**Product: foldable camera quadcopter**

**Who and why**
- For beginners and hobby flyers who want aerial video from something that fits a small bag.
- They fly in parks and gardens, mostly without training, and often hit things.

**What it must do**
- Film in 4K and stream to a phone. The user steers the view from level to straight down.
- Fly 20 minutes in slow cruise on one battery.
- Lift at least twice its own weight, to cope with a breeze.
- Warn of obstacles all round.
- Keep control and video out to 300 m.
- Unfold and fold by hand, without tools.

**Size and mass**
- Under 250 g ready to fly, so that it stays in the lightest regulated class.
- Folded, with everything fitted: no more than 180 x 120 x 100 mm.

**Power and service**
- The user swaps the battery by hand.
- The battery charges through a standard USB-C socket within 3 hours.
- A damaged propeller blade can be changed at home with simple tools.

**Environment**
- Dry weather, outdoors and indoors. Rain is excluded.
- It lands on grass, gravel and paving.

**Volume and cost**
- 60,000 a year.
- A cheap product at the upper end of the toy shelf; cost matters in every piece.
- We make components in volume, with our own tool room and assembly lines. Pieces should suit repeat production and quick assembly, and standard items should come from catalogues.
- Processes and suppliers are open.

The designer's answer:

**What 250 g and 20 minutes leave**

I design to 240 g. Each rotor then lifts 0.240 x 9.81 / 4 = 0.59 N in the hover.

The battery is the heaviest item. Three 800 mAh cells of 3.8 V hold 9.1 Wh and weigh 3 x 18 = 54 g. At 27 W in slow cruise that is 9.1 / 27 = 0.34 h, or 20 minutes. Cells of 1,000 mAh would add a quarter, some 13 g, and take the aircraft to 253 g. So capacity stays and power has to come down.

**Large, slow rotors**

The propellers are 128 mm across. Ideal hover power is 2.6 W a rotor at that size and 3.3 W at 100 mm. With shaft power in that proportion and all else unchanged, the smaller propeller would raise the hover from 29 to about 34 W, which leaves 16 minutes.

At 8,700 rpm a rotor needs 4.6 mN m, or 4.2 W at the shaft. A 1205 outrunner of 2,200 rpm per volt gives 4.3 mN m an ampere and is rated 7 mN m for good, 15 at the peak. At 13,000 rpm lift rises by (13,000 / 8,700)² = 2.2 and torque to 10.3 mN m. That is for bursts only. It takes 9.8 V including the losses in bridge and wires.

Two cells with a faster-wound motor would raise the 12 A peak to 18 A. The battery connector has two 7 A blades a pole, so 14 A is its limit. Three cells it is.

**Folding on two floors**

Open, the rotors span about 340 mm, so fixed arms are out. Four arms of about 100 mm must lie beside a body 148 mm long, so front and rear arms overlap. At one height they would lie side by side and add a pod's 18 mm on each flank: 139 mm with blades, against 120 allowed.

So the front arms hinge high, with their undersides 53 mm above the ground, and fold rearward. The rear arms hinge at 20.6 mm and fold forward beneath them. About 5 mm remains between the rear blade screws and the underside of the nose. The front motors stand on legs, the rear ones on short feet. The price is an order of folding: rear arms first, because a front leg sweeps through the place of an open rear arm.

Each arm swings 122° on a 2 x 16 mm steel pin. At full lift a front arm puts 1.31 N x 102 mm = 0.134 N m on its root. Over the root's 9.4 mm height that is a couple of 14 N, which frame and cover share at the pin's ends.

**Holding the arms open**

A locking button would add pieces to every hinge. Instead the arm's hub is a cam with two flats, and a pair of 0.40 mm spring-steel leaves presses on it. The flat bows the leaves 0.5 mm and the lobe between the flats 1.35 mm, so the arm snaps home at both ends. The edges of the frame's pocket are the stops.

The motor's reaction is 0.010 N m; with air drag I allow 0.03. I estimate that the rear detent holds 0.051 N m just off its stop. Leaves of 0.35 mm would hold 0.051 x (0.35 / 0.40)³ = 0.034 N m, which is thin: if a detent slips in flight the aircraft falls. For the same reason the hold has to be tested. I estimate 1,240 MPa in the leaves as they pass the lobe, so their 301 strip is rolled to a tensile strength of 1,700 MPa.

**Body and battery**

One PC-ABS frame carries all four hinges, the camera and the main boards. An ABS shell with a separate top panel closes it above, and an ABS belly cover below. The battery slides in from the tail under the deck, between two flared walls that keep wires out of its way. A sprung tongue with a barb latches it; its pad lies flush in the belly.

The 0.4 A charger fills 800 mAh in two hours plus the taper at the end.

**A camera that looks down**

The camera tilts from 0 to 90° on a 2 g servo inside its housing. Even 10 g carried 10 mm off the axis would need only 1 mN m, against 15 rated. Pointing down, the lens ends 16 mm above the ground.

Bolted to the frame, the camera would take the rotors' 145 Hz directly. Four hollow silicone balls carry its yoke instead, at an estimated 45 Hz upright and 34 Hz sideways.

**Seeing all round**

A laser rangefinder sees 25°. Fifteen fixed ones would close the circle, but weigh 15 g and draw 1.5 W before any housing. One in a turning head does the job: 170° each way plus the beam covers the full circle, and a sweep of 340° at 300°/s takes 1.1 s. Moulded teeth stop the head at both ends, so its leads can't be wound tight. Three small infrared sensors watch the other sides between passes. The turret plugs into the top panel.

**Blades that survive beginners**

Each blade swings freely on a shoulder screw; spin throws it out and it gives way at a strike. The blades are unfilled PA6, which bends at a strike and fills thin edges. Arms, legs and feet are PA6-GF30 for stiffness at 1 mm walls.

**Making 60,000 a year**

All plastic housings, arms and blades are injection moulded. That asks for walls of about 1.0 to 1.3 mm, mostly 0.7° of draft, and features that open along the mould's draw. Arms are channels open below, closed by one undercover that fits all four. Left and right arms need mirrored moulds; legs, feet, rings and lamp boards are common.

The foot pads and camera balls are pressed in rubber moulds, the leaves stamped, and the blade screws cold headed and hardened to class 8.8. The five board types are FR4 with reflowed parts. Motors, servos, cells, radio and camera modules, connectors, pins and tapping screws are bought.

**Wires through the hinges**

Three motor and two lamp wires run in each arm's channel, pass under the cam and wrap round the hub. Folding winds up 2.13 rad x 2.6 mm = 5.5 mm, which a loop in the body supplies. The front legs hold one antenna each, clear of the boards and battery: control on the left, video on the right.

**Assembly and service**

Pins and tail lamps go into the frame first, then the camera on its yoke. The finished arms follow, front ones from above and rear ones from below, and their wires are soldered to the driver board while the roof is still off. Positioning and video modules, shell, bay floor, flight board and belly come next, then blades, turret and battery.

Blades come off with a cross-head screwdriver; their screws need fresh thread-lock. A beginner may forget it and shed a blade, so each spare blade has to come with a new screw, precoated with thread-lock. Neither is in the model yet. The battery case is welded and is replaced whole.

**Check against the brief**

- Under 250 g: to be tested. The design mass is 240 g, but with all wires and solder I estimate about 247 g, so heavy mouldings could break the limit. The positioning antenna is only 2 mm thick, at some cost in reception; one of 4 mm would add 2.7 g and bring the aircraft to almost 250 g.
- 20 minutes in slow cruise: reached only at 240 g and down to an empty battery, so missed in normal use. A still hover gives 19, and with a landing reserve about 15 remain. Cells of 1,000 mAh would bring 260 g and take about 27 x (260 / 240)^1.5 = 30 W; with a fifth in reserve that is 11.4 x 0.8 / 30 = 0.30 h, still only 18 minutes. Question to the buyer: are 15 minutes enough? If not, slow cruise has to come down from 27 W to 9.1 x 0.8 / 0.333 = 22 W, which the model doesn't reach.
- Twice its weight: 2.2 times while the battery holds 9.8 V. Near empty it may fall short; to be tested.
- Folded size: met, at about 163 x 103 x 98 mm with blades and turret, against 180 x 120 x 100.
- 4K video, level to straight down: met by the module and the tilt range. But at level the front blades come within 50° of the lens's axis, and it sees 55°: a narrower lens or a crop has to keep them out. The Wi-Fi stream to a phone is to be tested.
- Obstacles all round: each sweep of 1.1 s covers the full circle, but a direction at its end can wait 2.3 s. Detection is to be tested. The beam's lower edge does catch the front rotors: at their axes it has dropped 126 x tan 12.5° = 28 mm, and the blades lie only 12 mm below its middle. It needs a narrower beam or a way to sort out their echoes.
- 300 m reach: to be tested.
- Folding and battery change without tools: met. The arms only snap, and the battery's latch frees at about 4 N.
- Blade change at home: a screwdriver does it, but the precoated screws have yet to be added. Whether a beginner tightens them to their 600 N is to be tested.
- Frequent hits: not shown. Arms, hinges and turret need strike and drop tests.
- USB-C within 3 hours: about 2.5 estimated, to be tested.
- Dry weather: suitable. The vents and motors are open, so rain stays excluded.
- Landing on grass, gravel and paving: partly missed, and to be tested. The belly stands 13.8 mm above the ground and the rear blades about 36 mm, so paving and gravel up to 13 mm stay clear of both. Grass up to 35 mm stays clear of the blades, but above 13 mm it brushes the belly. Legs and feet 10 mm shorter would leave 3.8 and 26 mm, too little for common gravel and lawns. Coarser gravel and longer grass will still reach belly and blades, and the folded height has only 2 mm left for longer stands. This stays open: either the stands must extend in use, or the buyer must say what ground counts.
- Cost: not costed, which must be done before release. The number of moulds and the turret are where it will show.

**Next**

1. Test the detents, strikes and drops, and all else that is marked above as to be tested.
2. Get the buyer's answer on the flight time and the landing ground.
3. Keep the front blades out of the picture and their echoes out of the rangefinder's readings, add the spare blades with their precoated screws, and cost the product.

Release waits for all three.

design.py (build123d, millimetres) builds the pieces and their assembly, and ends with product, the parts list, where each made piece names the folder of its shop programs. Its other words: bodies: what moves as one, the first standing still; joins: how the copies of a body hold; joints: a tree, each at 0 in the pose drawn; stops: copies that meet at the end of a range; cables: drawn only; order: each copy with the way it comes from, and how far; show: about six seconds of the product at work; limbs: a latch, tab or flap that bends as part of its piece; yearly: how many are made in a year; spec: the ratings, loads, sizes and flows of such a product; drives: what moves each axis; tools: tool points with their payload; balances: it walks, flies, swims or balances. Part 1 of 3:

FILE: design.py
"""B10 folding camera quadcopter. x to its right, y forward, z up."""
import math
from bisect import bisect
from collections import namedtuple
from functools import cache

from build123d import *


# ---------------------------------------------------------------- moulding and fastening
WALL, FRAME_WALL = 1.2, 1.3
THIN = 1.0  # arms, pods and the small housings
DRAFT = 0.7
SLOPE = math.tan(math.radians(DRAFT))
Screw = namedtuple("Screw", "d head height pilot clear seat")
BIG = Screw(1.7, 3.2, 1.4, 1.35, 1.9, 3.5)  # tapping screws of the body
SMALL = Screw(1.4, 2.7, 1.15, 1.1, 1.6, 2.9)  # tapping screws of arms, camera and turret
M16 = Screw(1.6, 3.2, 1.3, 1.6, 1.8, 3.5)  # ISO 7045 M1.6 under the motors
M16_PITCH, M2, M2_PITCH = 0.35, 2, 0.4
BOARD = 0.8

# ---------------------------------------------------------------- body
KEEL_Z, BELLY_Z, LOW_SEAM, WAIST, CHEEK_Z, TAIL_SEAM, HIGH_SEAM = 4.5, 8, 10.3, 19, 36, 48.7, 52.6
# Plans give the right half from tail to nose: x, y, corner radius.
HULL = [(12.4, -61.4, 1), (17.3, -56.8, 2), (19, -38, 40), (19, 21, 1)]
TAIL_LEAN = {BELLY_Z: 2.6, 9.3: 1.3, LOW_SEAM: 1.1, WAIST: 0, 33: 0, TAIL_SEAM: 1.1, HIGH_SEAM: 3, 61: 8}
HEAD = [(16.4, 19, 0), (27.6, 27.4, 2), (27.6, 46, 30), (26.7, 56, 30), (24.7, 67, 20), (21.2, 79.3, 5), (13.5, 85.6, 5)]
NOSE_LEAN = {CHEEK_Z: 0, 46: 0, HIGH_SEAM: 1.2, 61: 3.6}
CHIN = {LOW_SEAM: (17.3, 30.8), 17: (17.4, 31.2), CHEEK_Z + 0.5: (17.7, 37)}  # height: half width, front
LUG = [(10, -60.4, 0), (14.6, -60.4, 1), (27.6, -50, 1.5), (27.6, -34.6, 2), (18.4, -21, 0), (10, -21, 0)]
LUG_EAVE, LUG_RIDGE = 24.2, 30
LUG_TOP = [(10, -58.4, 0), (12.8, -58.4, 1), (15.4, -55, 1.5), (17, -30, 2), (16, -21.6, 0), (10, -21.6, 0)]
# The roof: y, then half width and height of the top's edge and of the shoulder's edge.
ROOF = [(-64, 12.5, 50.4, 17, 48.8), (-57, 13, 52.9, 16.8, 50.9), (-47, 13.6, 55.6, 17.4, 52.7), (-37, 14.1, 56.8, 17.9, 53.3),
        (-6, 14.3, 58.3, 18.8, 54.1), (14, 14.3, 58.6, 19.4, 54.1), (29, 14.3, 58.7, 28, 54.2), (50, 14.3, 58.7, 28, 54.2),
        (62, 14.3, 58.5, 26.5, 54.1), (72, 14.2, 58, 23.7, 54), (80, 13.8, 57.1, 20.4, 53.8), (88, 12.5, 55.3, 17, 53.4)]
CROWN = 0.7
ROOF_WALL, CHEEK_BLEND = 1.3, 1.2
SEAM_STEP = (-57, -30)  # the upper seam runs down to the battery cap between these
PANEL = [(6, -40.6, 22), (12.7, -37.8, 1.5), (12.7, 68, 1.5), (6, 70.6, 22)]
LEDGE_Z = 53.6
PANEL_SCREWS = [(s * 9, y) for y in (-25, 63) for s in (1, -1)]
VENTS = [(-17.3, -12.3), (-34.6, -22.5)]
VENT_HALF = 2.5
THUMB = [(10, -58, 1), (7.4, -47.2, 2)]  # the shallow grip on the tail
BROW = [(14.4, 90, 0), (14.4, 73, 4), (18.6, 67.4, 4), (29, 67.4, 0), (29, 90, 0)]  # a shallow facet on each shoulder of the nose
DECK_Z, DECK_TOP, BULKHEAD_Y, BULKHEAD_HALF = 46.6, 47.7, 21, 16  # the last is half the opening between bay and chin
DECK_WINDOWS = [(9.6, -52.5, -42), (9.6, -39, -25), (9.6, -19, -4), (7.6, 0, 19)]  # half width, back, front
DOOR_HALF, DOOR_Y = 12.9, -55.8  # the battery's opening in the tail
COLUMN_X, COLUMN_Z = 14.4, 13.2
STUB_Y, STUB_TOP = 2, COLUMN_Z + 7  # the flight board's front bosses are short, and stand on the walls
STUB_HALF, STUB_WALL_X, STUB_LEAN = 2, 17, 3.5  # the well over each: half its width, its outer face, its flanks' angle
FLIGHT_SCREWS = [(s * COLUMN_X, y) for y in (-22, STUB_Y) for s in (1, -1)]
DRIVER_SCREWS = [(s * COLUMN_X, y) for y in (-22, 17.5) for s in (1, -1)]
BELLY_SCREWS = [(s * x, y) for x, y in ((15.3, -53.6), (COLUMN_X, 17.5)) for s in (1, -1)]
TAIL_SCREWS = [(s * 13.9, -44.5) for s in (1, -1)]
NOSE_SCREWS, NOSE_SCREW_Z = [(s * 21, 57) for s in (1, -1)], 50
RAIL_X, RAMP_Y, FLOOR_BACK = 8.8, (-55.3, -47), -38  # the pack's rails, from the door's sill on
FENCE_Y, FENCE_FLARE, FENCE_TOP = (-50, -45.5, -25.5), 1.5, 33  # walls that guide the pack and keep the wires off it
LAMP_X, LAMP_Y, LAMP_D, BEZEL_D, BEZEL_DEPTH, LAMP_BACK = 20, -59.3, 5, 7, 2.6, -52.8
GLUE_GAP = 0.06

# ---------------------------------------------------------------- arms
# In an arm's own frame the pivot is the origin and the beam runs along x, `offset` to the side.
Arm = namedtuple("Arm", "y z heading length offset ramp root_top tip_top pod turn")
FRONT = Arm(y=35, z=43, heading=32, length=102, offset=6.2, ramp=16, root_top=14.4, tip_top=12.6, pod=9.7, turn=43)
REAR = Arm(y=-39, z=10.6, heading=-32.5, length=96.6, offset=4.3, ramp=14.2, root_top=14, tip_top=10.4, pod=6.1, turn=0)
PIVOT_X, FOLD, CRANK = 22.3, 122, 22
ROOT_HALF, ROOT_H, BEAM_HALF, TIP_HALF = 4, 9.4, 4.8, 3.8
PIN_D, PIN_L, SHIM = 2, 16, 0.3  # ISO 2338 pin and nylon M2 washer
PIN_Z = {FRONT: 38.2, REAR: 8.3}
PIN_SEAT = PIN_D + 0.15  # in shell and belly, whose resin shrinks apart from the frame's
CAM_R, CAM_FLAT, CAM_Z, CAM_CORE = 4.9, 4.4, 3.4, 6.2
CAM_PEAK, CAM_HEEL_R, CAM_LEAD = 5.25, 0.6, (0.7, 1.3)  # the lobe between the flats; the corners where they meet it; the lead-in
LEAF_Y, LEAF_T, LEAF_R, LEAF_SEAT = (-10.4, 14.4), 0.4, 0.5, 1  # its ends from the pivot; two leaves a hinge
LEAF_PRELOAD, LEAF_SINK = 0.5, 0.35  # the cam's flat bows the pair by 0.5; it is drawn flat, 0.35 of that in its seats and the rest in the cam
# The greased cam snaps home from the heel of either flat; on the lobe between them the arm stays where it is put.
LEAF_L, LEAF_H = LEAF_Y[1] - LEAF_Y[0], ROOT_H - CAM_Z
LEAF_X = PIVOT_X - CAM_FLAT + LEAF_PRELOAD - 2 * LEAF_T  # the seats
COVER_L, COVER_T, COVER_SCREWS = 81, 1.1, (-70, -27)  # from the motor's axis
POD_R, RING_H, MOTOR_SINK, LAMP_BOARD_R, LAMP_BOARD_T, FLOOR = 9, 2.3, 2.5, 7.7, 0.8, 1.1
LAMP_PAD, LAMP_FLAT, CLAW_HALF, CLAW_Z = (-4.7, 2.6), 6.3, 2.5, -MOTOR_SINK - LAMP_BOARD_T
BELL_GAP, RIM_CHAMFER = 0.4, 0.5
GROUND = -10  # legs and feet reach down to this height, in the measures of the body
STANCE = Pos(0, 0, -GROUND)  # stands the aircraft on the floor
LEG_LEAN, LEG_OFFSET, FOOT_CUP, PAD_H = 6, 4.9, 2.6, 1.2
LEG_RIBS, LEG_RIB_H = (1.8, 2.9), 3.5  # inner and outer face
PAD_SIZE, STUD_SIZE, STUD_H = (3.9, 6), (2, 4.2), 3

# ---------------------------------------------------------------- motors and blades
BELL_R, BELL_Z, MOTOR_H, SHAFT_D = 7.5, 3.2, 11.7, 1.5
BELL_SEAM = 1  # between the can and its end cap
BELL_TOP, BELL_WALL, RELIEF = 2.4, 0.8, 0.5  # the steel can closes the magnets' flux
STATOR_R, STATOR_Z, STATOR_H, AIR_GAP = 6, 3.4, 5, 0.2
MOTOR_SCREW_R, BLADE_PIVOT_R = 5, 5.8
BLADE_PIVOTS = [(s * BLADE_PIVOT_R, 0) for s in (1, -1)]
BEARING_Z = (1, 6.4)  # 681X, 1.5 x 4 x 2
# A blade from its pivot outward: x, y of leading and trailing edge, their heights, thickness.
BLADE = [(1, 1.9, -1.9, 2.3, 1.5, 1.6), (4.5, 3.3, -3.7, 3.1, 1, 1.5), (9, 5, -6.1, 3.7, 0.8, 1.4), (14, 5.5, -8, 3.9, 0.7, 1.3),
         (20, 5.2, -9.4, 4, 0.8, 1.25), (30, 4.2, -10, 4, 1.2, 1.15), (39, 3.1, -9.4, 3.9, 1.8, 1.05), (47, 2, -8.3, 3.9, 2.4, 0.95),
         (54, 1, -6.6, 3.9, 3, 0.8), (58.4, 0.2, -3.8, 3.9, 3.5, 0.6)]
# The aerofoil from its round nose back: share of the chord, share of the thickness
AEROFOIL, CAMBER, TRAILING_EDGE = [(0.07, 0.75), (0.25, 1), (0.5, 0.95), (0.75, 0.68), (0.93, 0.28), (1, 0)], 0.04, 0.3
EYE_D, EYE_H, SHOULDER_D, END_PLAY = 5, 3.3, 3, 0.15
BLADE_HEAD_D, BLADE_HEAD_H, BLADE_THREAD_L, CROSS, CROSS_DEPTH = 4.2, 1.2, 2.3, (2.4, 0.6), 0.8

# ---------------------------------------------------------------- camera, about its tilt axis
CAMERA = (0, 64.5, 20)
CAMERA_HALF, CAMERA_H, CAMERA_BACK, CAMERA_FRONT, SNOUT, LENS_D = 10, 8.3, -13.3, 11, 13.8, 8
LENS_HOLDER = 8.2
CAMERA_SCREWS = [(-6.8, -8.4), (6.8, 7.5)]
YOKE = [(-27, 12, 1), (-27, -1.5, 3), (-23.5, -5.3, 3), (1, -5.3, 0), (5, 3, 0), (5, 12, 1.5)]
YOKE_IN, YOKE_OUT, YOKE_BOSS_R, YOKE_BOX, TRUNNION_D = 10.4, 16.2, 7, -15.5, 6
YOKE_SCREWS = [(-21.2, z) for z in (0.2, 6.7)]
DAMPERS = [(s * 13, y) for y in (-12.5, 1) for s in (1, -1)]  # evenly about the centre of mass
DAMPER_NECK, DAMPER_H, DAMPER_BALL, DAMPER_WALL = 3, 4, (6.8, 3), 0.5
SERVO_W, SERVO_NEAR, SERVO_FAR, SERVO_H = 8, 4, 10.5, 13  # 2 g servo
SPLINE_D, SPLINE_FLATS, SPLINE_H, TILT_SERVO_X = 3.4, 2.6, 4, 8.7

# ---------------------------------------------------------------- turret, about its axis on the panel's seat
TURRET = (0, 5.5, 59.4)
SKIRT, SKIRT_TOP, SKIRT_H = (9.7, -12.2, 18.5), (8.4, -11, 17.3), 5.1  # half width, back, front
NECK, NECK_H = (7.2, -10, 11.8), 11.3
CUP, CUP_FLOOR, PLUG_Y = (5.8, -5.4, 16.7), 1.1, 13.4
CUP_KEY, CUP_LEAD = 2.6, 0.6  # its front corners are cut, so that it enters one way round only; lead-in of cup and well
TURRET_PLUG = (3.81, 3.4)  # body of a 2 x 3 header of 1.27 pitch
HOOK_Y, HOOK_HALF, HOOK_Z, HOOK_BARB = 3.5, 2, LEDGE_Z - TURRET[2], 0.32  # the turret's two catches
TURRET_SCREWS = [(s * 4.2, -7.3) for s in (1, -1)]
HEAD_HALF, HEAD_Z, HEAD_TOP, HEAD_BACK, HEAD_FRONT, BEZEL_FRONT = 8.6, 11.9, 24.9, -12, 8, 12
HEAD_MID = (HEAD_Z + HEAD_TOP) / 2
HEAD_SCREWS = [(s * 5.9, HEAD_MID + s * 3.8) for s in (1, -1)]
SPIGOT_R, SCAN_SERVO_Z = 5.6, 6.8
SCAN = 170  # each way to the stop that guards the head's leads; the rangefinder's beam is 25 degrees wide and closes the circle
STOP_R, STOP_REACH, STOP_FLANK, STOP_TOP = 5.1, 0.4, 16, 9.65  # where the stop's teeth meet; their tips past that; their flanks' slant; the fixed one's top
SENSOR_D, SENSOR_Y, SENSOR_Z, PIP_D, PIP_H, PIP_HOLE = 2.2, -2, 18.9, 3.6, 3.6, 2.9
SENSOR_BORE = (SENSOR_D + GLUE_GAP) / 2
SENSOR_SEAT = [(0, -1.3), (SENSOR_BORE, -1.3), (SENSOR_BORE, -0.35), (SENSOR_BORE + 0.7, 0.35), (0, 0.35)]
WINDOW_X, WINDOW_D, FINDER_BACK, HEAD_LEADS_Y, HEAD_LEADS_D = 2.3, 3.2, 3, -3.8, 1.7
MAGNETS, MAGNET_D, MAGNET_H, NECK_ROOF = [(0, 7.8), (0, -7.8)], 2, 2, NECK_H - THIN - 0.05  # one north up, one south up

# ---------------------------------------------------------------- battery pack
PACK_HALF, PACK_Z, PACK_TOP, PACK_BACK, PACK_FRONT = 11.1, 13.5, 46.3, -57.3, 5
PACK_DOWELS, DOWEL_D = [(PACK_FRONT - 1.8, z) for z in (19, 35)], 1.3
SILL = 9.5
CAP = [(12.5, SILL, 0.8), (12.25, 48.5, 2.8)]  # x, z
CAP_Y, CAP_R, CAP_MID, CAP_RIM = -62.4, 105, 29, -56
BARS, BAR_Z, BAR_SIZE = [(k - 1.5) * 4.25 for k in range(4)], 38.4, (1.1, 4.8)
BUTTON_Z, BUTTON_SIZE, BUTTON_TRAVEL, PORT_Z = 27.3, (9.8, 6.6), 0.25, 17.7
SWITCH_H = 4.3  # 6 x 6 tactile switch
PORT_SIZE = (10.4, 5.2)
USB_C, USB_MOUTH, USB_TONGUE, USB_H = (8.94, 3.26), (8.34, 2.56), (6.7, 0.7), 5  # USB-C receptacle: shell, opening, tongue, height
USB_FLOOR, USB_TONGUE_L, PORT_PLUG = 0.4, 4.45, 1.2  # the tongue's root and its USB-C length; how far the cover enters
PORT_FLOOR, PORT_PROUD, NOTCH, NOTCH_DEPTH = 1.1, 0.25, (6.4, 2), 1
STRAP, STRAP_SLOT, STRAP_X, STRAP_END, ANCHOR = (0.65, 2), (1.5, 2.3), 4.85, 9.4, (1, 3.2)  # the port cover's tether
GAUGE_Y, GAUGE_T, GAUGE_HALF, GAUGE_Z = -55.3, 1, 9.9, (14.65, 45)
GROOVE_X, GROOVE_Z = 8.9, ((19.8, 24), (36, 44))  # the ribs that hold the gauge board by its edges
CELL, CELL_Y, CELL_Z, TAPE = (5.8, 50, 28), -26.8, 28.7, (0.4, 40, 22)
# The stack is taped to the left wall. It leaves 1.6 free on the right: with the foam's give, room to swell by 12 %.
CELL_XS = [THIN - PACK_HALF + (k + 1) * (CELL[0] + TAPE[0]) - CELL[0] / 2 for k in range(3)]
TAB, TAB_SLOT, TAB_Z, TAB_L, OUTPUT_Z = (0.3, 3), (3.4, 0.6), 6.2, 4.1, 43.5
CELL_TABS = [(x, CELL_Z + s * TAB_Z) for x in CELL_XS for s in (-1, 1)]
LATCH_HALF, LATCH_ROOT, LATCH_Y, LATCH_PAD, LATCH_TIP, BARB, LATCH_STOP_Z = 5.5, -59.2, -46.5, -42.5, -39.5, 0.8, 12.4
NAIL_X, CAP_LEAD = 11.2, 0.5  # beside the tongue the cap is open below, for a fingernail; the rim's lead-in
# The tongue tapers from 1.6 to 1.2; its pad lies flush in the belly's window, and frees the barb at about 4 N.
TONGUE = [(CAP_RIM, SILL), (LATCH_Y, SILL - 0.1), (LATCH_Y, BELLY_Z + WALL - BARB), (LATCH_PAD, BELLY_Z), (LATCH_TIP, SILL - 0.1),
          (LATCH_TIP, SILL + 0.9), (LATCH_Y, SILL + 1.1), (CAP_Y, SILL + 1.7), (CAP_Y, SILL + 0.5), (CAP_RIM, SILL + 0.5)]
PORT_MOUTH = GAUGE_Y - USB_H
BUTTON_BACK, GUIDE_BACK, GUIDE = GAUGE_Y - SWITCH_H - 0.05, CAP_Y + 3.5, (15, 5.8)
BLADE_PITCH, CONTACT_Z, CONTACT_HALF = 2.5, 42.4, 6
FLANGE_HALF, FLANGE_Y = 7.6, (PACK_FRONT - 2.2, PACK_FRONT - 1.15)  # of the pack's socket

# ---------------------------------------------------------------- boards
DRIVER_Z, FLIGHT_Z = 48.7, 8.6
DRIVER = [(16.2, -41.4, 1), (16.7, -34, 1), (16.7, 21.5, 1), (14.2, 25, 1)]
PAD_PITCH = 1.9
FRONT_PADS = [(12.2 - k * PAD_PITCH, 23.4) for k in range(5)]  # on the right: three phases, two lamp wires
REAR_PADS = [(14.1, -28.1 - k * PAD_PITCH) for k in range(7)]  # the same, and two for the tail lamp
FLIGHT = [(13, -34.5, 1), (16.6, -26, 1), (16.6, 12.5, 1), (11, 13.8, 1), (11, 21, 1)]
FLOW_Y, BELLY_LAMP_Y, BELLY_LENS_D = -8, -26, 6
GNSS_Y, GNSS_Z, GNSS_HALF, GROMMET, GROMMET_D, SLEEVE_D = 48.4, 47.4, 13, 1.2, 3.1, 2.1
GNSS_SCREWS = [(s * 10.5, GNSS_Y + t * 10.5) for s in (1, -1) for t in (1, -1)]
VIDEO_Y, VIDEO_Z, MODULE_T = 71, 41, 0.8
LINK_TOP, LINK_LOW, GNSS_PORT, VIDEO_PORT, AERIAL_PORT = (0, 14.8), (0, 9.6), (-5.2, 16.8), (5.2, 16.8), (-10.6, 9)
HEAD_BOARD, HEAD_BOARD_NOTCH = (7.4, 5.3), (3.7, 1.6)  # half sizes; the notches' corner
HEAD_PADS, SENSOR_PADS = [(5.4, -0.2 - 1.3 * k) for k in range(3)], [(3.2, -0.4), (-3.2, 0.4), (1.2, 4.2)]
LINK_WAYS, MODULE_WAYS = 9, 6
SOCKET_H, PLUG_H = 4.25, 6.3  # JST SH, 1.0 pitch, top entry
VIDEO_SCREWS = [(s * 12.5, VIDEO_Y) for s in (1, -1)]

SIDEWAYS = Plane.YZ  # sketches in y and z, heights along x
ENDWAYS = Plane(origin=(0, 0, 0), x_dir=(-1, 0, 0), z_dir=(0, 1, 0))  # sketches in -x and z, heights along y
ADD, CUT, KEEP = Mode.ADD, Mode.SUBTRACT, Mode.INTERSECT
LOW = (Align.CENTER, Align.CENTER, Align.MIN)


# ================================================================ sketches and drafted features
def outline(corners, height=0, inset=0, on=Plane.XY, least=0.3):
    """A sketch through corners (u, v, radius), moved in by inset."""
    if sum(a[0] * b[1] - a[1] * b[0] for a, b in zip(corners, corners[1:] + corners[:1])) < 0:
        corners = corners[::-1]
    spots = [Vector(c[0], c[1]) for c in corners]
    turns = []
    for k, spot in enumerate(spots):
        a, b = (spot - spots[k - 1]).normalized(), (spots[(k + 1) % len(spots)] - spot).normalized()
        inward = Vector(-a.Y - b.Y, a.X + b.X) / (1 + a.dot(b))
        spot = spot + inward * inset + Vector(0, 0, height)
        if len(corners[k]) < 3 or not corners[k][2]:
            turns.append([spot])
            continue
        radius = max(corners[k][2] - inset * math.copysign(1, a.cross(b).Z), least)
        half = math.acos(a.dot(b)) / 2
        run, bulge = radius * math.tan(half), radius * (1 / math.cos(half) - 1)
        turns.append([spot - a * run, spot + (b - a).normalized() * bulge, spot + b * run])
    turns = [[on.from_local_coords(p) for p in turn] for turn in turns]
    edges = []
    for turn, after in zip(turns, turns[1:] + turns[:1]):
        if len(turn) == 3:
            edges.append(Edge.make_three_point_arc(*turn))
        edges.append(Edge.make_line(turn[-1], after[0]))
    return Face(Wire(edges))


def both(half):
    """A whole plan from its right half."""
    return [*half, *[(-c[0], *c[1:]) for c in reversed(half)]]


def flip(corners, side):
    return [(side * c[0], *c[1:]) for c in corners]


def rect(u0, u1, v0, v1, radius=0):
    return [(u0, v0, radius), (u1, v0, radius), (u1, v1, radius), (u0, v1, radius)]


def centred(size, u=0, v=0, radius=0):
    return rect(u - size[0] / 2, u + size[0] / 2, v - size[1] / 2, v + size[1] / 2, radius)


def along(size, radius=0):
    """A rectangle from half width, back and front."""
    return rect(-size[0], size[0], size[1], size[2], radius)


def ruled(*sketches):
    """A loft with straight flanks through like sketches; flanks that are flat or conical stay so."""
    def flank(a, b):
        if a.geom_type == GeomType.LINE and abs((a % 0).cross((b @ 0 - a @ 0).normalized()).dot(b % 0)) < 1e-9:
            return Face(Wire.make_polygon([a @ 0, a @ 1, b @ 1, b @ 0]))
        if a.geom_type == GeomType.CIRCLE and (b.arc_center - a.arc_center).cross(a.normal()).length < 1e-7 and (a % 0 - b % 0).length + (a % 1 - b % 1).length < 1e-7:
            axis = Axis(a.arc_center, (a @ 0 - a.arc_center).cross(a % 0))
            return Face.revolve(Edge.make_line(a @ 0, b @ 0), math.degrees(a.length / a.radius), axis)
        return Face.make_surface_from_curves(a, b)
    flanks = [flank(a, b) for low, high in zip(sketches, sketches[1:]) for a, b in zip(low.edges(), high.edges())]
    return Solid(Shell([sketches[0], *flanks, sketches[-1]]))


def drafted(corners, start, end, inset, slope, on):
    """A drafted extrusion: full size at start, narrower toward end."""
    taper = slope * abs(end - start)
    return ruled(outline(corners, start, inset, on, 0.3 + taper), outline(corners, end, inset + taper, on))


def pad(plans, start, end, mode=ADD, inset=0, slope=SLOPE, on=Plane.XY):
    """Extrudes one plan, or a pattern of them, with draft."""
    add([drafted(plan, start, end, inset, slope, on) for plan in (plans if isinstance(plans[0], list) else [plans])], mode=mode)


def pocket(plans, mouth, floor, **more):
    pad(plans, mouth, floor, CUT, **more)


def pair(plan):
    """A plan on the right, and its mirror image on the left."""
    return [plan, flip(plan, -1)]


def bosses(spots, d, root, tip, mode=ADD, slope=SLOPE, on=Plane.XY):
    """Round bosses of diameter d at their tips, drafted toward their roots."""
    way, height = math.copysign(1, tip - root), abs(tip - root)
    planes = [Plane(on.from_local_coords((u, v, root)), x_dir=on.x_dir, z_dir=on.z_dir * way) for u, v in spots]
    add([Solid.make_cone(d / 2 + slope * height, d / 2, height, p) if slope else Solid.make_cylinder(d / 2, height, p) for p in planes], mode=mode)


def holes(spots, d, mouth, floor, slope=0, on=Plane.XY):
    bosses(spots, d, mouth, floor, CUT, slope, on)


def lead_in(spots, d, mouth, way, size=0.3):
    """Countersinks the mouths of holes of diameter d that run up (1) or down (-1) from there."""
    holes(spots, d - 2 * size, mouth, mouth + way * 2 * size, 1)


def turned(profile, mode=ADD, on=Plane.XY):
    """A profile of (radius, height) revolved about the plane's normal."""
    revolve(outline(profile, on=Plane(on.origin, x_dir=on.x_dir, z_dir=-on.y_dir)), Axis(on.origin, on.z_dir), mode=mode)


def spin(u, v, angle):
    c, s = math.cos(math.radians(angle)), math.sin(math.radians(angle))
    return (u * c - v * s, u * s + v * c)


def evenly(rows, count):
    """Rows at even steps of their first column, on curves that never overshoot the given ones."""
    xs = [r[0] for r in rows]
    rates = [[(v - u) / (b[0] - a[0]) for u, v in zip(a, b)] for a, b in zip(rows, rows[1:])]
    slopes = [rates[0], *([2 * p * q / (p + q) if p * q > 0 else 0 for p, q in zip(a, b)] for a, b in zip(rates, rates[1:])), rates[-1]]
    out = []
    for i in range(count):
        x = xs[0] + i * (xs[-1] - xs[0]) / (count - 1)
        k = min(bisect(xs, x), len(xs) - 1) - 1
        h = xs[k + 1] - xs[k]
        t = (x - xs[k]) / h
        out.append([(1 + 2 * t) * (1 - t) ** 2 * a + t * (1 - t) ** 2 * h * p + t * t * (3 - 2 * t) * b + t * t * (t - 1) * h * q
                    for a, b, p, q in zip(rows[k], rows[k + 1], slopes[k], slopes[k + 1])])
    return out


def mirrored(shape, about):
    with BuildPart() as twin:
        add(shape)
        mirror(about=about, mode=Mode.REPLACE)
    return twin.part


# ================================================================ the body's skin
def hull_plan(lean):
    return [(x, y + lean * (y < -50), r) for x, y, r in HULL]


def head_plan(lean):
    return [(x - lean * 0.5 * (y > 75), y - lean * (y > 75), r) for x, y, r in HEAD]


def chin_plan(z, back=18):
    half, front = CHIN[z]
    return both([(half, back, 0), (half, front, 2.5)])


@cache
def hull(inset=0):
    with BuildPart() as skin:
        add(ruled(*[outline(both(hull_plan(lean)), z, inset + SLOPE * abs(z - WAIST)) for z, lean in TAIL_LEAN.items() if LOW_SEAM <= z <= HIGH_SEAM]))
    return skin.part


@cache
def lug(side, inset=0):
    """A rear hinge lug; with an inset, the room under its roof."""
    plan, eave = flip(LUG, side), LUG_EAVE - inset
    with BuildPart() as skin:
        if inset:
            lower = [outline(plan, LOW_SEAM - 1, inset), outline(plan, eave, inset + SLOPE * (eave - LOW_SEAM + 1))]
        else:
            lower = [outline(plan, z, SLOPE * abs(z - WAIST)) for z in (LOW_SEAM, WAIST, eave)]
        add(ruled(*lower, outline(flip(LUG_TOP, side), LUG_RIDGE - inset, inset)))
    return skin.part


@cache
def roof(drop=0):
    """All that lies under the roof and its shoulders."""
    def rib(y, edge, top, shoulder, eave):
        foot = (shoulder + 2, eave - 2 * (top - eave) / (shoulder - edge) - drop * 1.25)
        half = [(foot[0], 42), foot, (edge - drop * 0.3, top - drop, 3)]
        return outline([*half, (0, top + CROWN - drop, 150), *flip(half[::-1], -1)], y, on=ENDWAYS)
    with BuildPart() as skin:
        loft([rib(*row) for row in evenly(ROOF, 20)])
    return skin.part


@cache
def canopy(inset=0):
    """The upper shell's plan, leaning in at tail and nose."""
    def level(z):
        plan = hull_plan(TAIL_LEAN[z])
        plan = [*plan[:-1], (*plan[-1][:2], 0), *head_plan(NOSE_LEAN.get(z, 0.45))[1:]]
        return outline(both(plan), z - 0.5 * (z == TAIL_SEAM and inset > 0), inset + 0.3 + SLOPE * (z - TAIL_SEAM))
    with BuildPart() as skin:
        add(ruled(*[level(z) for z in (TAIL_SEAM, HIGH_SEAM, 61)]))
    return skin.part


def seam(far):
    """The upper seam seen from the side, closed at the height far."""
    return [(-90, TAIL_SEAM), (SEAM_STEP[0], TAIL_SEAM), (SEAM_STEP[1], HIGH_SEAM), (110, HIGH_SEAM), (110, far), (-90, far)]


# ================================================================ arms
def stations(arm):
    """Along an arm: middle, heading of the section, half width, height, and the depth of its bevels."""
    elbow, x, y = arm.offset / math.tan(math.radians(CRANK)), arm.length, arm.offset
    return [((0, 0), CRANK, ROOT_HALF, ROOT_H, 0.5), ((elbow, y), CRANK / 2, ROOT_HALF / math.cos(math.radians(CRANK / 2)), ROOT_H, 0.5),
            ((max(arm.ramp, elbow + 1.2), y), 0, ROOT_HALF, ROOT_H, 0.5), ((arm.ramp + 4, y), 0, BEAM_HALF, arm.root_top, 2.9),
            ((x - 13.5, y), 0, TIP_HALF, arm.tip_top, 2.2), ((x - 11.3, y), 0, TIP_HALF + 0.3, arm.pod - 0.1, 0.5), ((x - 6, y), 0, 6.2, arm.pod - 0.1, 0.5)]


@cache
def beam(arm, inset=0):
    """An arm's bevelled beam; with an inset, the channel in it."""
    def rib(middle, heading, half, height, bevel):
        upright = Plane(origin=(*middle, 0), x_dir=(*spin(0, 1, heading), 0), z_dir=(*spin(1, 0, heading), 0))
        side = half - SLOPE * (height - bevel) - inset
        corners = [(half - inset, -inset), (side, height - bevel - inset * 0.7), (side - max(bevel * 1.1 - inset * 0.5, 0.3), height - inset)]
        return outline(both(corners), on=upright)
    rows = stations(arm)
    if inset:
        ramps = [((x + shift * inset, y), *more) for shift, ((x, y), *more) in zip((0.8, 0.8, -1), rows[2:5])]
        rows = [*rows[:2], *ramps, ((arm.length - 11.3 - inset, arm.offset), 0, TIP_HALF, arm.pod - 0.3, 0.7), ((arm.length - POD_R + 1 - inset, arm.offset), 0, TIP_HALF, arm.pod - 0.4, 0.7)]
    with BuildPart() as skin:
        add(ruled(*[rib(*row) for row in rows]))
    return skin.part


def cam_frame(arm):
    """Its x points at the leaves while the arm is open."""
    return Plane.XY.rotated((0, 0, 180 - abs(arm.heading)))


@cache
def cam_plan():
    """A flat for the open and one for the folded arm; each runs out to the round lobe between them."""
    with BuildSketch() as plan:
        with BuildLine():
            heel, peak = (CAM_FLAT, math.sqrt(CAM_PEAK ** 2 - CAM_FLAT ** 2)), spin(CAM_PEAK, 0, FOLD / 2)
            back = (CAM_FLAT, -math.sqrt(CAM_R ** 2 - CAM_FLAT ** 2))
            RadiusArc(spin(-CAM_R, 0, FOLD / 2), back, -CAM_R)
            Line(back, heel)
            RadiusArc(heel, peak, -CAM_PEAK)
            mirror(about=Plane.XZ.rotated((0, 0, FOLD / 2)))
        make_face()
        fillet([plan.vertices().sort_by_distance(corner)[0] for corner in (heel, spin(heel[0], -heel[1], FOLD))], CAM_HEEL_R)
    return plan.sketch.face()


def cam_lead(arm):
    """The wedge that is cut from the open flat where it first meets the leaves: front arms come from above, rear arms from below."""
    end, way = (CAM_Z, 1) if arm is FRONT else (ROOT_H, -1)
    depth, height = CAM_LEAD
    return [(CAM_FLAT - depth, end), (CAM_FLAT + depth, end), (CAM_FLAT + depth, end + way * 2 * height)]


# Ribs over the wires tie the hub to the cam and the flanks, which bear on the stops
ROOT_RIBS = [rect(-3.6, 10, -0.55, 0.55), *[rect(u, u + 1.1, -3.5, 3.5) for u in (-0.55, 3.25, 9.6)]]


def arm_body(arm):
    motor, eye = [(arm.length, arm.offset)], [(0, 0)]
    floor = arm.pod - MOTOR_SINK - LAMP_BOARD_T
    at_motor = lambda u, v: tuple(a + b for a, b in zip(motor[0], spin(u, v, arm.turn)))
    screws = [at_motor(0, s * MOTOR_SCREW_R) for s in (1, -1)]
    cover = [(arm.length + x, arm.offset) for x in COVER_SCREWS]
    with BuildPart() as cam:
        extrude(cam_plan().moved(Pos(0, 0, CAM_Z)), LEAF_H, dir=(0, 0, 1), taper=DRAFT)
        extrude(outline(cam_lead(arm), on=Plane.XZ), CAM_PEAK, both=True, mode=CUT)
    with BuildPart() as ties:
        bosses(cover, 2.8, arm.root_top, COVER_T)
        add(beam(arm, 0.5), mode=KEEP)
    with BuildPart() as windows:  # for the wires and the light ring's claws
        pad([[(*at_motor(*c[:2]), c[2]) for c in rect(u0, u1, -3.1, 3.1, 0.6)] for u0, u1 in ((-POD_R, -3.4), (LAMP_FLAT - 1, POD_R))], floor, floor - FLOOR, slope=0)
        bosses(motor, 2 * (POD_R - 1.15), floor, floor - FLOOR, KEEP, 0)
    with BuildPart() as part:
        add(beam(arm))
        add(cam.part.moved(cam_frame(arm).location))
        bosses(motor, 2 * (POD_R - SLOPE * arm.pod), 0, arm.pod)
        add(beam(arm, THIN), mode=CUT)
        holes(eye, CAM_CORE, 0, ROOT_H - THIN, SLOPE)
        pocket([spin(*c[:2], CRANK) for c in rect(-6, 3.2, -6, 6)], 0, CAM_Z)  # the wires leave under the cam
        bosses(eye, 4.1, ROOT_H - 0.5, 0)
        pad([[spin(*c[:2], CRANK) for c in rib] for rib in ROOT_RIBS], ROOT_H - 0.5, CAM_Z)
        holes(eye, PIN_D + 0.2, 0, ROOT_H)
        lead_in(eye, PIN_D + 0.2, *((0, 1) if arm is FRONT else (ROOT_H, -1)))
        add(ties.part)
        holes(cover, SMALL.pilot, 0, 5.7)
        # The pod: a well for lamp board, ring and motor, and a room under its floor.
        holes(motor, 2 * (POD_R - 1.15), arm.pod, floor, SLOPE)
        lead_in(motor, 2 * (POD_R - 1.15), arm.pod, -1, RIM_CHAMFER)
        holes(motor, 2 * (POD_R - 1.15), 0, floor - FLOOR, SLOPE)
        pocket(rect(arm.length - POD_R - 2, arm.length - 6, arm.offset - 2.5, arm.offset + 2.5), 0, floor - FLOOR)
        for s in (1, -1):
            pad([(*at_motor(u, s * v), r) for u, v, r in ((-1.9, 3.1, 1.7), (1.9, 3.1, 1.7), (1.9, 8.2, 0), (-1.9, 8.2, 0))], floor - 0.5, 0)
        holes(screws, M16.clear, 0, floor)
        add(windows.part, mode=CUT)
        holes(motor, 3.6, floor, floor - FLOOR)
    return part.part


@cache
def make_front_arm_right():
    return arm_body(FRONT)


def make_front_arm_left():
    return mirrored(make_front_arm_right(), Plane.XZ)


@cache
def make_rear_arm_left():
    return arm_body(REAR)


def make_rear_arm_right():
    return mirrored(make_rear_arm_left(), Plane.XZ)


def make_undercover():
    """Closes an arm's channel. The origin is on the motor's axis"""
    half = lambda x: TIP_HALF + (BEAM_HALF - TIP_HALF) * (-x - 13.5) / 66
    plan = [(-COVER_L, 3.9), (-COVER_L + 2.5, half(-COVER_L + 2.5)), (-13.5, TIP_HALF), (-11.3, TIP_HALF + 0.3), (-8, 4.9)]
    screws = [(x, 0) for x in COVER_SCREWS]
    with BuildPart() as part:
        pad([*plan, *[(x, -y) for x, y in plan[::-1]]], 0, -COVER_T, slope=0.1)
        holes([(0, 0)], 2 * POD_R + 0.3, 0, -COVER_T)
        for x in COVER_SCREWS:  # the screws' seats locate it between the channel's walls
            pad(centred((5, 2 * (half(x) - THIN - 0.2)), x, 0, 1), 0, COVER_T, slope=0.1)
        holes(screws, SMALL.seat, -COVER_T, 0.1)
        holes(screws, SMALL.clear, 0, COVER_T)
    return part.part


LEG_FLANGE = Plane.XY.rotated((0, LEG_LEAN, 0)).shift_origin(Vector(-LEG_OFFSET, 0, 0).rotate(Axis.Y, LEG_LEAN))
LEG_L = (FRONT.z - GROUND - 0.2) / math.cos(math.radians(LEG_LEAN)) - PAD_H
LEG, LEG_TAPER = centred((7.5, 8.9), radius=3.4), 0.024
ANTENNA_D, ANTENNA_L, LEG_WELL = 2.2, 28, 44


def make_front_leg():
    """Stands along its own z; the flange that closes the pod is tilted by the leg's lean."""
    inner, outer = LEG_RIBS
    with BuildPart() as ribs:  # they reach up into the pod, and carry the tube's moment across the screws
        pad([rect(-3.7, -1.5, -outer, outer), *[rect(-2.9, -LEG_OFFSET - POD_R, s * inner, s * outer) for s in (1, -1)]], -2, LEG_RIB_H + 1)
        extrude(outline([(POD_R, -0.5), (-6.7, -0.5), (-1, LEG_RIB_H), (POD_R, LEG_RIB_H)], on=Plane(LEG_FLANGE.origin, LEG_FLANGE.x_dir, (0, -1, 0))), POD_R, both=True, mode=KEEP)
    with BuildPart() as flare:  # eases the corner at the tube's root
        pad([(u + LEG_OFFSET + 0.15, v, r) for u, v, r in LEG], -COVER_T, -COVER_T - 1.2, inset=-0.7, slope=0.8, on=LEG_FLANGE)
        bosses([(0, 0)], 2 * POD_R - 0.7, -COVER_T, -COVER_T - 1.2, KEEP, 0.14, LEG_FLANGE)
    with BuildPart() as part:
        pad(LEG, 1, -LEG_L, slope=LEG_TAPER)
        split(bisect_by=LEG_FLANGE.offset(-0.5), keep=Keep.BOTTOM)
        turned([(0, 0), (POD_R, 0), (POD_R - 0.15, -COVER_T), (0, -COVER_T)], on=LEG_FLANGE)
        add([ribs.part, flare.part])
        pocket(LEG, 5, -LEG_WELL, inset=THIN - 4 * LEG_TAPER, slope=LEG_TAPER)
        pad(rect(ANTENNA_D / 2, 2.3, -0.6, 0.6), -LEG_WELL, -LEG_WELL + 6, slope=0.01)  # seat of the antenna
        pocket(centred(STUD_SIZE, radius=0.9), -LEG_L, -LEG_WELL - THIN, inset=-0.02)
        holes([tuple(LEG_FLANGE.from_local_coords((0, s * MOTOR_SCREW_R, -0.5)))[:2] for s in (1, -1)], M16.clear + 0.1, 2, -2)
    return part.part


def make_rear_foot():
    screws, tip = [(0, s * MOTOR_SCREW_R) for s in (1, -1)], GROUND + PAD_H - REAR.z
    with BuildPart() as part:
        turned([(0, 0), (POD_R, 0), (POD_R - 0.1, -FOOT_CUP, 1), (0, -FOOT_CUP)])
        turned([(0, 0), (POD_R - 1.1, 0), (POD_R - 1.2, THIN - FOOT_CUP, 0.4), (0, THIN - FOOT_CUP)], CUT)
        for s in (1, -1):
            pad([(u, s * v, r) for u, v, r in ((-1.9, 3.1, 1.7), (1.9, 3.1, 1.7), (1.9, 8.2, 0), (-1.9, 8.2, 0))], 0.5 - FOOT_CUP, 0)
        pad(centred((4.3, 6.5), radius=2), -FOOT_CUP, tip)
        pocket(centred(STUD_SIZE, radius=0.9), tip, -FOOT_CUP - 0.2, inset=-0.02)
        holes(screws, M16.clear, 0, -FOOT_CUP)
    return part.part


def make_foot_pad():
    with BuildPart() as part:
        with BuildSketch():
            RectangleRounded(*PAD_SIZE, 1.8)
        extrude(amount=-PAD_H)
        fillet(part.faces().sort_by(Axis.Z)[0].edges(), 0.6)
        pad(centred(STUD_SIZE, radius=0.9), 0, STUD_H, inset=-0.17, slope=0.03)
    return part.part


def make_light_ring():
    """Its origin is on the pod's rim. Two claws reach under the lamp board, which the motor clamps"""
    bore, spigot, leg, knee = BELL_R + BELL_GAP, POD_R - 1.2, LAMP_FLAT + 0.1, BELL_Z - MOTOR_SINK - BELL_GAP / 2
    claw = [(leg - 0.8, CLAW_Z), (leg, CLAW_Z), (leg + 0.05, -0.9), (POD_R, -0.9), (POD_R, CLAW_Z - 0.95), (leg - 0.8, CLAW_Z - 0.95)]
    with BuildPart() as claws:
        for plan in pair(claw):
            extrude(outline(plan, on=ENDWAYS), CLAW_HALF, both=True)
        bosses([(0, 0)], 2 * spigot - 0.2, 0, CLAW_Z - 1, KEEP)
    with BuildPart() as part:
        turned([(6.8, -MOTOR_SINK + 0.9), (spigot - 0.2, -MOTOR_SINK + 0.9), (spigot, -MOTOR_SINK + 1.1), (spigot, -RIM_CHAMFER), (spigot + RIM_CHAMFER, 0),
                (POD_R - 0.05, 0), (POD_R - 0.12, RING_H - 0.2), (POD_R - 0.3, RING_H), (bore, RING_H), (bore, knee), (6.8, knee - bore + 6.8)])
        add(claws.part)
    return part.part


def make_lamp_board():
    with BuildPart() as part:
        with BuildSketch():
            Circle(LAMP_BOARD_R)
            Rectangle(2 * LAMP_FLAT, 3 * LAMP_BOARD_R, mode=KEEP)
            with Locations((-LAMP_BOARD_R, 0)):
                RectangleRounded(7.4, 3, 0.8, mode=CUT)
            with Locations((0, MOTOR_SCREW_R), (0, -MOTOR_SCREW_R)):
                Circle(M16.clear / 2, mode=CUT)
        extrude(amount=LAMP_BOARD_T)
    return part.part


def make_detent_leaf():
    """301 strip, rolled to a tensile strength of 1,700 MPa."""
    with BuildPart() as part:
        with BuildSketch():
            RectangleRounded(LEAF_H, LEAF_L, LEAF_R)
        extrude(amount=LEAF_T)
    return part.part


def arm_place(arm, side):
    return STANCE * Pos(side * PIVOT_X, arm.y, arm.z) * Rot(0, 0, arm.heading if side > 0 else 180 - arm.heading)


def arm_hand(arm, side):
    """1 for an arm that is drawn as modelled, -1 for its mirror image."""
    return side if arm is FRONT else -side


def root_pocket(arm):
    """The opening in which a root swings: its edges are the stops of the open and the folded arm."""
    def flank(way, swing):
        spots = [tuple(m + d for m, d in zip(middle, spin(0, way * (half + 0.03), heading))) for middle, heading, half, *_ in stations(arm)[:4]]
        return [spin(*p, swing) for p in spots]
    corners = [*flank(1, 0), spin(30, 0, -FOLD / 2 + CRANK), *flank(-1, -FOLD)[::-1]]
    return [tuple((arm_place(arm, 1) * Pos(u, v * arm_hand(arm, 1))).position)[:2] for u, v in corners]


def at_leaf_ends(arm, x0, x1, inward, outward):
    """Plans at both ends of the leaves, on both sides: x from their seats, y from their ends."""
    return [plan for end, way in zip(LEAF_Y, (-1, 1)) for plan in pair(rect(LEAF_X + x0, LEAF_X + x1, arm.y + end - way * inward, arm.y + end + way * outward))]


def leaf_posts(arm, out=2.2, more=0):
    """Plans of the posts that hold the detent leaves by their ends."""
    return at_leaf_ends(arm, -(1.3 if arm is FRONT else 2.1) - more, out, LEAF_SEAT + more, 1.3 + more)


def leaf_slots(arm):
    return pair(rect(LEAF_X - 0.04, LEAF_X + 1.15, arm.y + LEAF_Y[0] - 0.2, arm.y + LEAF_Y[1] + 0.2))


# ================================================================ body pieces
@cache
def bay(inset=FRAME_WALL):
    """The room under the deck, which is open toward the belly."""
    plan = hull_plan(TAIL_LEAN[LOW_SEAM])
    with BuildPart() as room:
        pad(both([*plan[:-1], (plan[-1][0], BULKHEAD_Y + 0.6, 1)]), LOW_SEAM, DECK_Z + FRAME_WALL - inset, inset=inset, slope=0.0095)
    return room.part


@cache
def chin_room(inset=WALL):
    with BuildPart() as room:
        add(ruled(*[outline(chin_plan(z, BULKHEAD_Y + 0.9 - SLOPE * (z - LOW_SEAM)), z + (z > CHEEK_Z), inset) for z in CHIN]))
    return room.part


def tail_door(mode, more=0):
    pad(rect(-DOOR_HALF, DOOR_HALF, -70, DOOR_Y + 0.4), LOW_SEAM, HIGH_SEAM, mode, inset=-more, slope=0.0095)


def bulkhead_door(mode, more=0):
    pad(rect(-BULKHEAD_HALF, BULKHEAD_HALF, BULKHEAD_Y - 3, BULKHEAD_Y + 2.6), LOW_SEAM, DECK_Z + more, mode, inset=-more)


def stub_wells(mode, reach=0):
    """The rooms over the two short bosses, which widen up through the deck; reach carries them on into the walls."""
    def level(side, z):
        half = STUB_HALF + math.tan(math.radians(STUB_LEAN)) * (z - STUB_TOP)
        return outline(flip(rect(COLUMN_X - half, STUB_WALL_X + SLOPE * (z - STUB_TOP) + reach, STUB_Y - half, STUB_Y + half), side), z)
    add([ruled(level(s, STUB_TOP), level(s, DECK_TOP)) for s in (1, -1)], mode=mode)

@cache
def make_middle_frame():
    floor = CHEEK_Z + WALL
    pivots = {arm: [(s * PIVOT_X, arm.y) for s in (1, -1)] for arm in (FRONT, REAR)}
    columns, stubs = FLIGHT_SCREWS[:2] + BELLY_SCREWS, FLIGHT_SCREWS[2:]
    lamps = [(s * LAMP_X, WAIST) for s in (1, -1)]
    with BuildPart() as bounds:
        add([hull(0.6), lug(1, 0.6), lug(-1, 0.6)])
    with BuildPart() as hanging:  # what hangs from the deck and from the lugs' roofs
        pad(leaf_posts(REAR), REAR.z + 20, REAR.z + CAM_Z, slope=0.0095)
        pad(leaf_posts(REAR, 1.2, 0.18), DECK_Z + 0.5, REAR.z + 19, slope=0.0095)
        bosses(pivots[REAR], 4.8, LUG_RIDGE, REAR.z + ROOT_H + 0.2)
        for spots, top in ((columns, DECK_Z + 0.5), (stubs, STUB_TOP)):
            bosses(spots, 3.6, top, COLUMN_Z, slope=0.0095)
            pad([rect(x, math.copysign(19.5, x), y - 0.8, y + 0.8) for x, y in spots if y > -50], top, COLUMN_Z + 1, slope=0.0095)
        pad(pair(rect(8.6, 9.9, PACK_FRONT, PACK_FRONT + 5)), DECK_Z + 0.5, DECK_Z - 5)  # the pack's stops
        pad(pair([(PACK_HALF + u, y) for u, y in ((1.5, -8), (0.2, -5), (0.2, -2), (1.5, -2), (1.5, -4.7), (2.7, -7.5))]), DECK_Z + 0.5, DECK_Z - 6)  # these lead it onto the contacts
        add(bounds.part, mode=KEEP)
    with BuildPart() as part:
        add(hull())
        add(ruled(*[outline(chin_plan(z), z) for z in CHIN]))
        add(ruled(*[outline(both(head_plan(lean)), z, SLOPE * (z - CHEEK_Z) + 0.14) for z, lean in NOSE_LEAN.items() if z <= HIGH_SEAM]))
        for s in (1, -1):
            add(lug(s))
            turned([(0, LAMP_Y), (4.1, LAMP_Y), (4.45, LAMP_Y + 0.35), (5.2, -51.6), (0, -51.6)], on=ENDWAYS.shift_origin((s * LAMP_X, 0, WAIST)))
        extrude(outline(seam(70), on=SIDEWAYS), 40, both=True, mode=CUT)
        # Rooms: the bay and the lugs from below; the tray over the deck, the nose and the chin from above.
        add([bay(), lug(1, FRAME_WALL), lug(-1, FRAME_WALL)], mode=CUT)
        pocket(both([*hull_plan(TAIL_LEAN[TAIL_SEAM] + 0.6)[:-1], (19, 26, 0)]), HIGH_SEAM, DECK_TOP, inset=WALL + 0.35)
        nose = head_plan(NOSE_LEAN[HIGH_SEAM])
        pocket(both([(18.6, BULKHEAD_Y - 0.3, 0), *nose[1:]]), HIGH_SEAM, floor, inset=WALL + 0.25)
        add(chin_room(), mode=CUT)
        bulkhead_door(CUT)
        stub_wells(ADD, 1)
        stub_wells(CUT)
        add(hanging.part)
        tail_door(CUT)
        # Ways for wires and plugs through the deck
        pocket([*pair(rect(12.4, 15.8, -40.6, -27, 0.8)), *[along(size, 1.5) for size in DECK_WINDOWS]], DECK_TOP, DECK_Z, slope=0)
        # Hinges
        pocket(pair(root_pocket(REAR)), LOW_SEAM, REAR.z + ROOT_H + 0.2)
        pocket(pair(root_pocket(FRONT)), HIGH_SEAM, FRONT.z - SHIM, inset=-SLOPE * (ROOT_H + 0.2))
        pocket(leaf_slots(REAR), REAR.z + CAM_Z, REAR.z + ROOT_H + 0.1)
        pad(leaf_posts(FRONT), floor - 0.5, HIGH_SEAM, slope=0.0095)
        pad(pair([(LEAF_X + u, BULKHEAD_Y + v) for u, v in ((-0.9, 0.5), (1.1, 0.5), (2.1, 1.5), (2.1, 3.1), (-0.9, 3.1))]), floor - 0.5, HIGH_SEAM, slope=0.0095)  # ties to the wall
        pad(pair(centred((3, 1.4), LEAF_X - 2.3, FRONT.y + LEAF_Y[1] - 0.1)), floor - 0.5, HIGH_SEAM - 2, slope=0.0095)  # buttresses
        pocket(leaf_slots(FRONT), HIGH_SEAM, FRONT.z + CAM_Z)
        pad(pair(rect(PIVOT_X, 26.9, FRONT.y - 0.55, FRONT.y + 0.55)), floor - 0.5, FRONT.z - 0.8)
        bosses(pivots[FRONT], 4.8, floor - 0.5, FRONT.z - SHIM)
        holes(pivots[FRONT], PIN_D - 0.02, FRONT.z, PIN_Z[FRONT])
        holes(pivots[REAR], PIN_D - 0.02, REAR.z, PIN_Z[REAR] + PIN_L)
        lead_in(pivots[FRONT], PIN_D, FRONT.z - SHIM, -1)
        lead_in(pivots[REAR], PIN_D, REAR.z + ROOT_H + 0.2, 1)
        holes(lamps, BEZEL_D, LAMP_Y, LAMP_Y + BEZEL_DEPTH, on=ENDWAYS)
        holes(lamps, LAMP_D + 0.1, LAMP_Y, LAMP_BACK, SLOPE, ENDWAYS)
        # Screw bosses
        holes(columns + stubs, BIG.pilot - 0.08, COLUMN_Z, COLUMN_Z + 5.6, SLOPE)
        bosses(DRIVER_SCREWS, 3.6, DECK_TOP - 0.5, DRIVER_Z)
        holes(DRIVER_SCREWS, BIG.pilot - 0.08, DRIVER_Z, DRIVER_Z - 5.8, SLOPE)
        holes(TAIL_SCREWS, BIG.clear, DECK_TOP, DECK_Z)
        bosses(NOSE_SCREWS, 5.9, floor - 0.5, NOSE_SCREW_Z)
        holes(NOSE_SCREWS, BIG.seat, CHEEK_Z, NOSE_SCREW_Z - 2, SLOPE)
        holes(NOSE_SCREWS, BIG.clear, NOSE_SCREW_Z, NOSE_SCREW_Z - 2)
        for screws, top in ((GNSS_SCREWS, GNSS_Z - GROMMET), (VIDEO_SCREWS, VIDEO_Z)):
            bosses(screws, 3.4, floor - 0.5, top)
            holes(screws, SMALL.pilot - 0.05, top, top - 3.9, SLOPE)
        # The nose's floor: dampers, the camera's leads, and vents under the video module
        holes([(x, CAMERA[1] + y) for x, y in DAMPERS], DAMPER_NECK, CHEEK_Z, floor)
        pocket(centred((7, 4.5), 0, 41.5, 1.5), CHEEK_Z, floor, slope=0)
        pocket([centred((1.3, 11), 2.8 * k, VIDEO_Y + 2) for k in range(-3, 4)], CHEEK_Z, floor, slope=0)
    return part.part


@cache
def make_upper_shell():
    pivots = [(s * PIVOT_X, FRONT.y) for s in (1, -1)]
    with BuildPart() as room:
        add(canopy(WALL))
        add(roof(ROOF_WALL), mode=KEEP)
    with BuildPart() as inside:  # the panel's ledge, bosses, and ribs over the detent leaves
        pad(both(PANEL), 60, LEDGE_Z - THIN, inset=-0.2 - THIN)
        bosses(TAIL_SCREWS, 3.6, 60, DECK_TOP)
        bosses(NOSE_SCREWS, 3.6, 60, NOSE_SCREW_Z)
        bosses(pivots, 4.8, 60, HIGH_SEAM)
        pad(at_leaf_ends(FRONT, -1.3, 2.1, 1.2, 0), 60, HIGH_SEAM)
        pad(pair(rect(16.2, 17.38, -18, 12)), 57, HIGH_SEAM - 1.2)  # lips that enter the frame
        add(roof(0.6), mode=KEEP)
    with BuildPart() as facets:
        pad([both(THUMB), *pair(BROW)], 60, 50, slope=0.03)
        add(roof(0.35), mode=CUT)
    with BuildPart() as part:
        add(canopy())
        add(roof(), mode=KEEP)
        cheeks = part.edges().filter_by(lambda edge: 30 < edge.center().Y < 44 and edge.center().Z > HIGH_SEAM + 1 and abs(edge.center().X) > PIVOT_X)
        fillet(cheeks, CHEEK_BLEND)  # it runs on round the nose
        extrude(outline(seam(40), on=SIDEWAYS), 40, both=True, mode=CUT)
        add(room.part, mode=CUT)
        add(inside.part)
        add(facets.part, mode=CUT)
        pocket(both(PANEL), 60, LEDGE_Z, inset=-0.2)
        pocket(both([(11.5, -37, 1), (11.5, -29, 1), (5.5, -28, 1), (5.5, -22, 1), (11.5, -21, 1), (11.5, 58, 1), (5.5, 59, 1), (5.5, 67.5, 1)]), LEDGE_Z, LEDGE_Z - THIN, slope=0)
        holes(PANEL_SCREWS, SMALL.clear, LEDGE_Z, LEDGE_Z - THIN)
        holes(pivots, PIN_SEAT, HIGH_SEAM, PIN_Z[FRONT] + PIN_L + 0.1)
        lead_in(pivots, PIN_SEAT, HIGH_SEAM, 1)
        holes(TAIL_SCREWS, BIG.pilot, DECK_TOP, DECK_TOP + 5.5)
        holes(NOSE_SCREWS, BIG.pilot, NOSE_SCREW_Z, NOSE_SCREW_Z + 4.6)
    return part.part


def cup_plan():
    half, back, front = CUP
    return both([(half, back, 1), (half, front - CUP_KEY, 1), (half - CUP_KEY, front, 1)])


def at_turret(corners):
    return [(x, y + TURRET[1], r) for x, y, r in corners]


@cache
def make_top_panel():
    with BuildPart() as room:
        pad(both(PANEL), LEDGE_Z - 1, 61, inset=THIN + 0.05)
        add(roof(THIN), mode=KEEP)
    with BuildPart() as inside:
        bosses(PANEL_SCREWS, 3.2, 60, LEDGE_Z)
        pad(at_turret(cup_plan()), 60, LEDGE_Z, inset=-1.15)
        add(roof(0.5), mode=KEEP)
    with BuildPart() as part:
        pad(both(PANEL), LEDGE_Z, 61)
        add(roof(), mode=KEEP)
        pad(at_turret(along(SKIRT, 2.2)), 57.9, TURRET[2], inset=0.3)  # the turret's flat seat
        add(room.part, mode=CUT)
        add(inside.part)
        pocket(at_turret(cup_plan()), TURRET[2], LEDGE_Z)
        pocket(at_turret(cup_plan()), TURRET[2], TURRET[2] - CUP_LEAD - 0.1, inset=-CUP_LEAD, slope=1)
        for y0, y1 in VENTS:
            pocket(rect(-VENT_HALF, VENT_HALF, y0, y1, 0.8), 60, 55, inset=-0.3, slope=0.12)
        holes(PANEL_SCREWS, SMALL.pilot, LEDGE_Z, LEDGE_Z + 3.3)
    return part.part


KEEL = [(18.8, -36.8, 2), (18.8, 20.5, 1), (17.3, 21.5, 1), (17.3, 30.7, 2.5)]


@cache
def belly(inset=0):
    """The belly's skin; with an inset, its room."""
    top, edge = LOW_SEAM + bool(inset), SLOPE * (WAIST - LOW_SEAM)
    def level(z, height, more):
        tail = hull_plan(TAIL_LEAN[z])
        plan = [tail[0], (14.6, -60.3 + TAIL_LEAN[z] - TAIL_LEAN[LOW_SEAM], 0), *LUG[2:4], (19, -21.9, 1), HULL[-1], (17.4, 21.4, 0), (17.4, 30.9, 2.5)]
        return outline(both([(*plan[1][:2], 1), *plan[2:-3], (19, 20.2, 0), (17.4, 21.8, 0), plan[-1]]), height, inset + edge + more)
    with BuildPart() as skin:
        add(ruled(level(LOW_SEAM, top, 0), level(9.3, 9.3 + inset * 0.4, 0.03), level(BELLY_Z, BELLY_Z + inset, 0.9 - inset * 0.5)))
        keel = both([(x, y, 0 if 20 < y < 22 else r) for x, y, r in KEEL])
        add(ruled(outline(keel, 9.9, inset + 0.1), outline(keel, 7.1 + inset * 0.4, inset + 0.15), outline(keel, KEEL_Z + inset, 2.5 + inset * 0.4)))
    return skin.part


@cache
def make_belly_cover():
    """Ribbed and vented, with the lower rear lugs"""
    pivots, floor = [(s * PIVOT_X, REAR.y) for s in (1, -1)], BELLY_Z + WALL
    windows = [(0, FLOW_Y), (0, BELLY_LAMP_Y)]
    with BuildPart() as tubes:
        bosses(BELLY_SCREWS[2:], 5.3, KEEL_Z, COLUMN_Z)
        add(belly(0.5), mode=KEEP)
    with BuildPart() as ramps:  # they lift the pack from the sill onto the bay floor's rails
        extrude(outline([(RAMP_Y[0], floor - 0.5), (RAMP_Y[0], floor), (RAMP_Y[1], PACK_Z), (FLOOR_BACK, PACK_Z), (FLOOR_BACK, floor - 0.5)], on=SIDEWAYS), DOOR_HALF, both=True)
        pad(pair(rect(RAIL_X - 0.6, RAIL_X + 0.6, CAP_RIM, FLOOR_BACK - 0.3)), floor - 0.5, PACK_Z + 1, KEEP)
    with BuildPart() as part:
        add(belly())
        add(belly(WALL), mode=CUT)
        pocket(along((13.8, BELLY_LAMP_Y + 5, 27), 2), KEEL_Z + WALL, KEEL_Z + THIN, slope=0)  # over its ribs the keel is thinner
        pocket(rect(-DOOR_HALF, DOOR_HALF, -70, -50), LOW_SEAM, floor, slope=0)
        pocket(rect(-DOOR_HALF, DOOR_HALF, -70, CAP_RIM + 0.5), floor, BELLY_Z, slope=0)
        add(tubes.part)
        bosses(BELLY_SCREWS[2:], 5.25, LOW_SEAM, COLUMN_Z)
        bosses(BELLY_SCREWS[:2], 5.3, floor - 0.5, COLUMN_Z)
        holes(BELLY_SCREWS, BIG.seat, KEEL_Z, COLUMN_Z - 1.2, SLOPE)
        holes(BELLY_SCREWS, BIG.clear, COLUMN_Z, COLUMN_Z - 1.2)
        bosses(pivots, 5, floor - 0.5, LOW_SEAM)
        bosses(pivots, 4.2, BELLY_Z + 0.3, PIN_Z[REAR] - 1.2, slope=0.3)  # these keep the pins in
        holes(pivots, PIN_SEAT, LOW_SEAM, PIN_Z[REAR] - 0.1)
        lead_in(pivots, PIN_SEAT, LOW_SEAM, -1)
        pad(at_leaf_ends(REAR, -0.7, 1.1, 2.2, -0.9), floor - 0.5, REAR.z + CAM_Z - 0.1)  # these keep the rear leaves up
        add(ramps.part)
        pad(pair(rect(15.4, 17.9, -8, -3, 0.6)), 6.6, KEEL_Z - 0.2)  # skids
        pad([centred((1.1, 52), 3.2 * k + 1.6, -7) for k in range(-4, 4)], KEEL_Z + 0.3, KEEL_Z - 0.7)
        pocket([centred((1.2, 8), x, y) for x in (-9.6, -6.4, 6.4, 9.6) for y in (-27, -14, -1, 12)], KEEL_Z, KEEL_Z + WALL, slope=0)
        bosses(windows, 9, KEEL_Z + 0.3, KEEL_Z - 0.7, slope=0.1)
        holes(windows, BELLY_LENS_D, KEEL_Z - 0.7, KEEL_Z + WALL)
        pocket(rect(-LATCH_HALF - 0.8, LATCH_HALF + 0.8, LATCH_Y - 0.4, LATCH_TIP + 1.7, 0.5), floor, BELLY_Z, slope=0)  # the latch's window
    return part.part
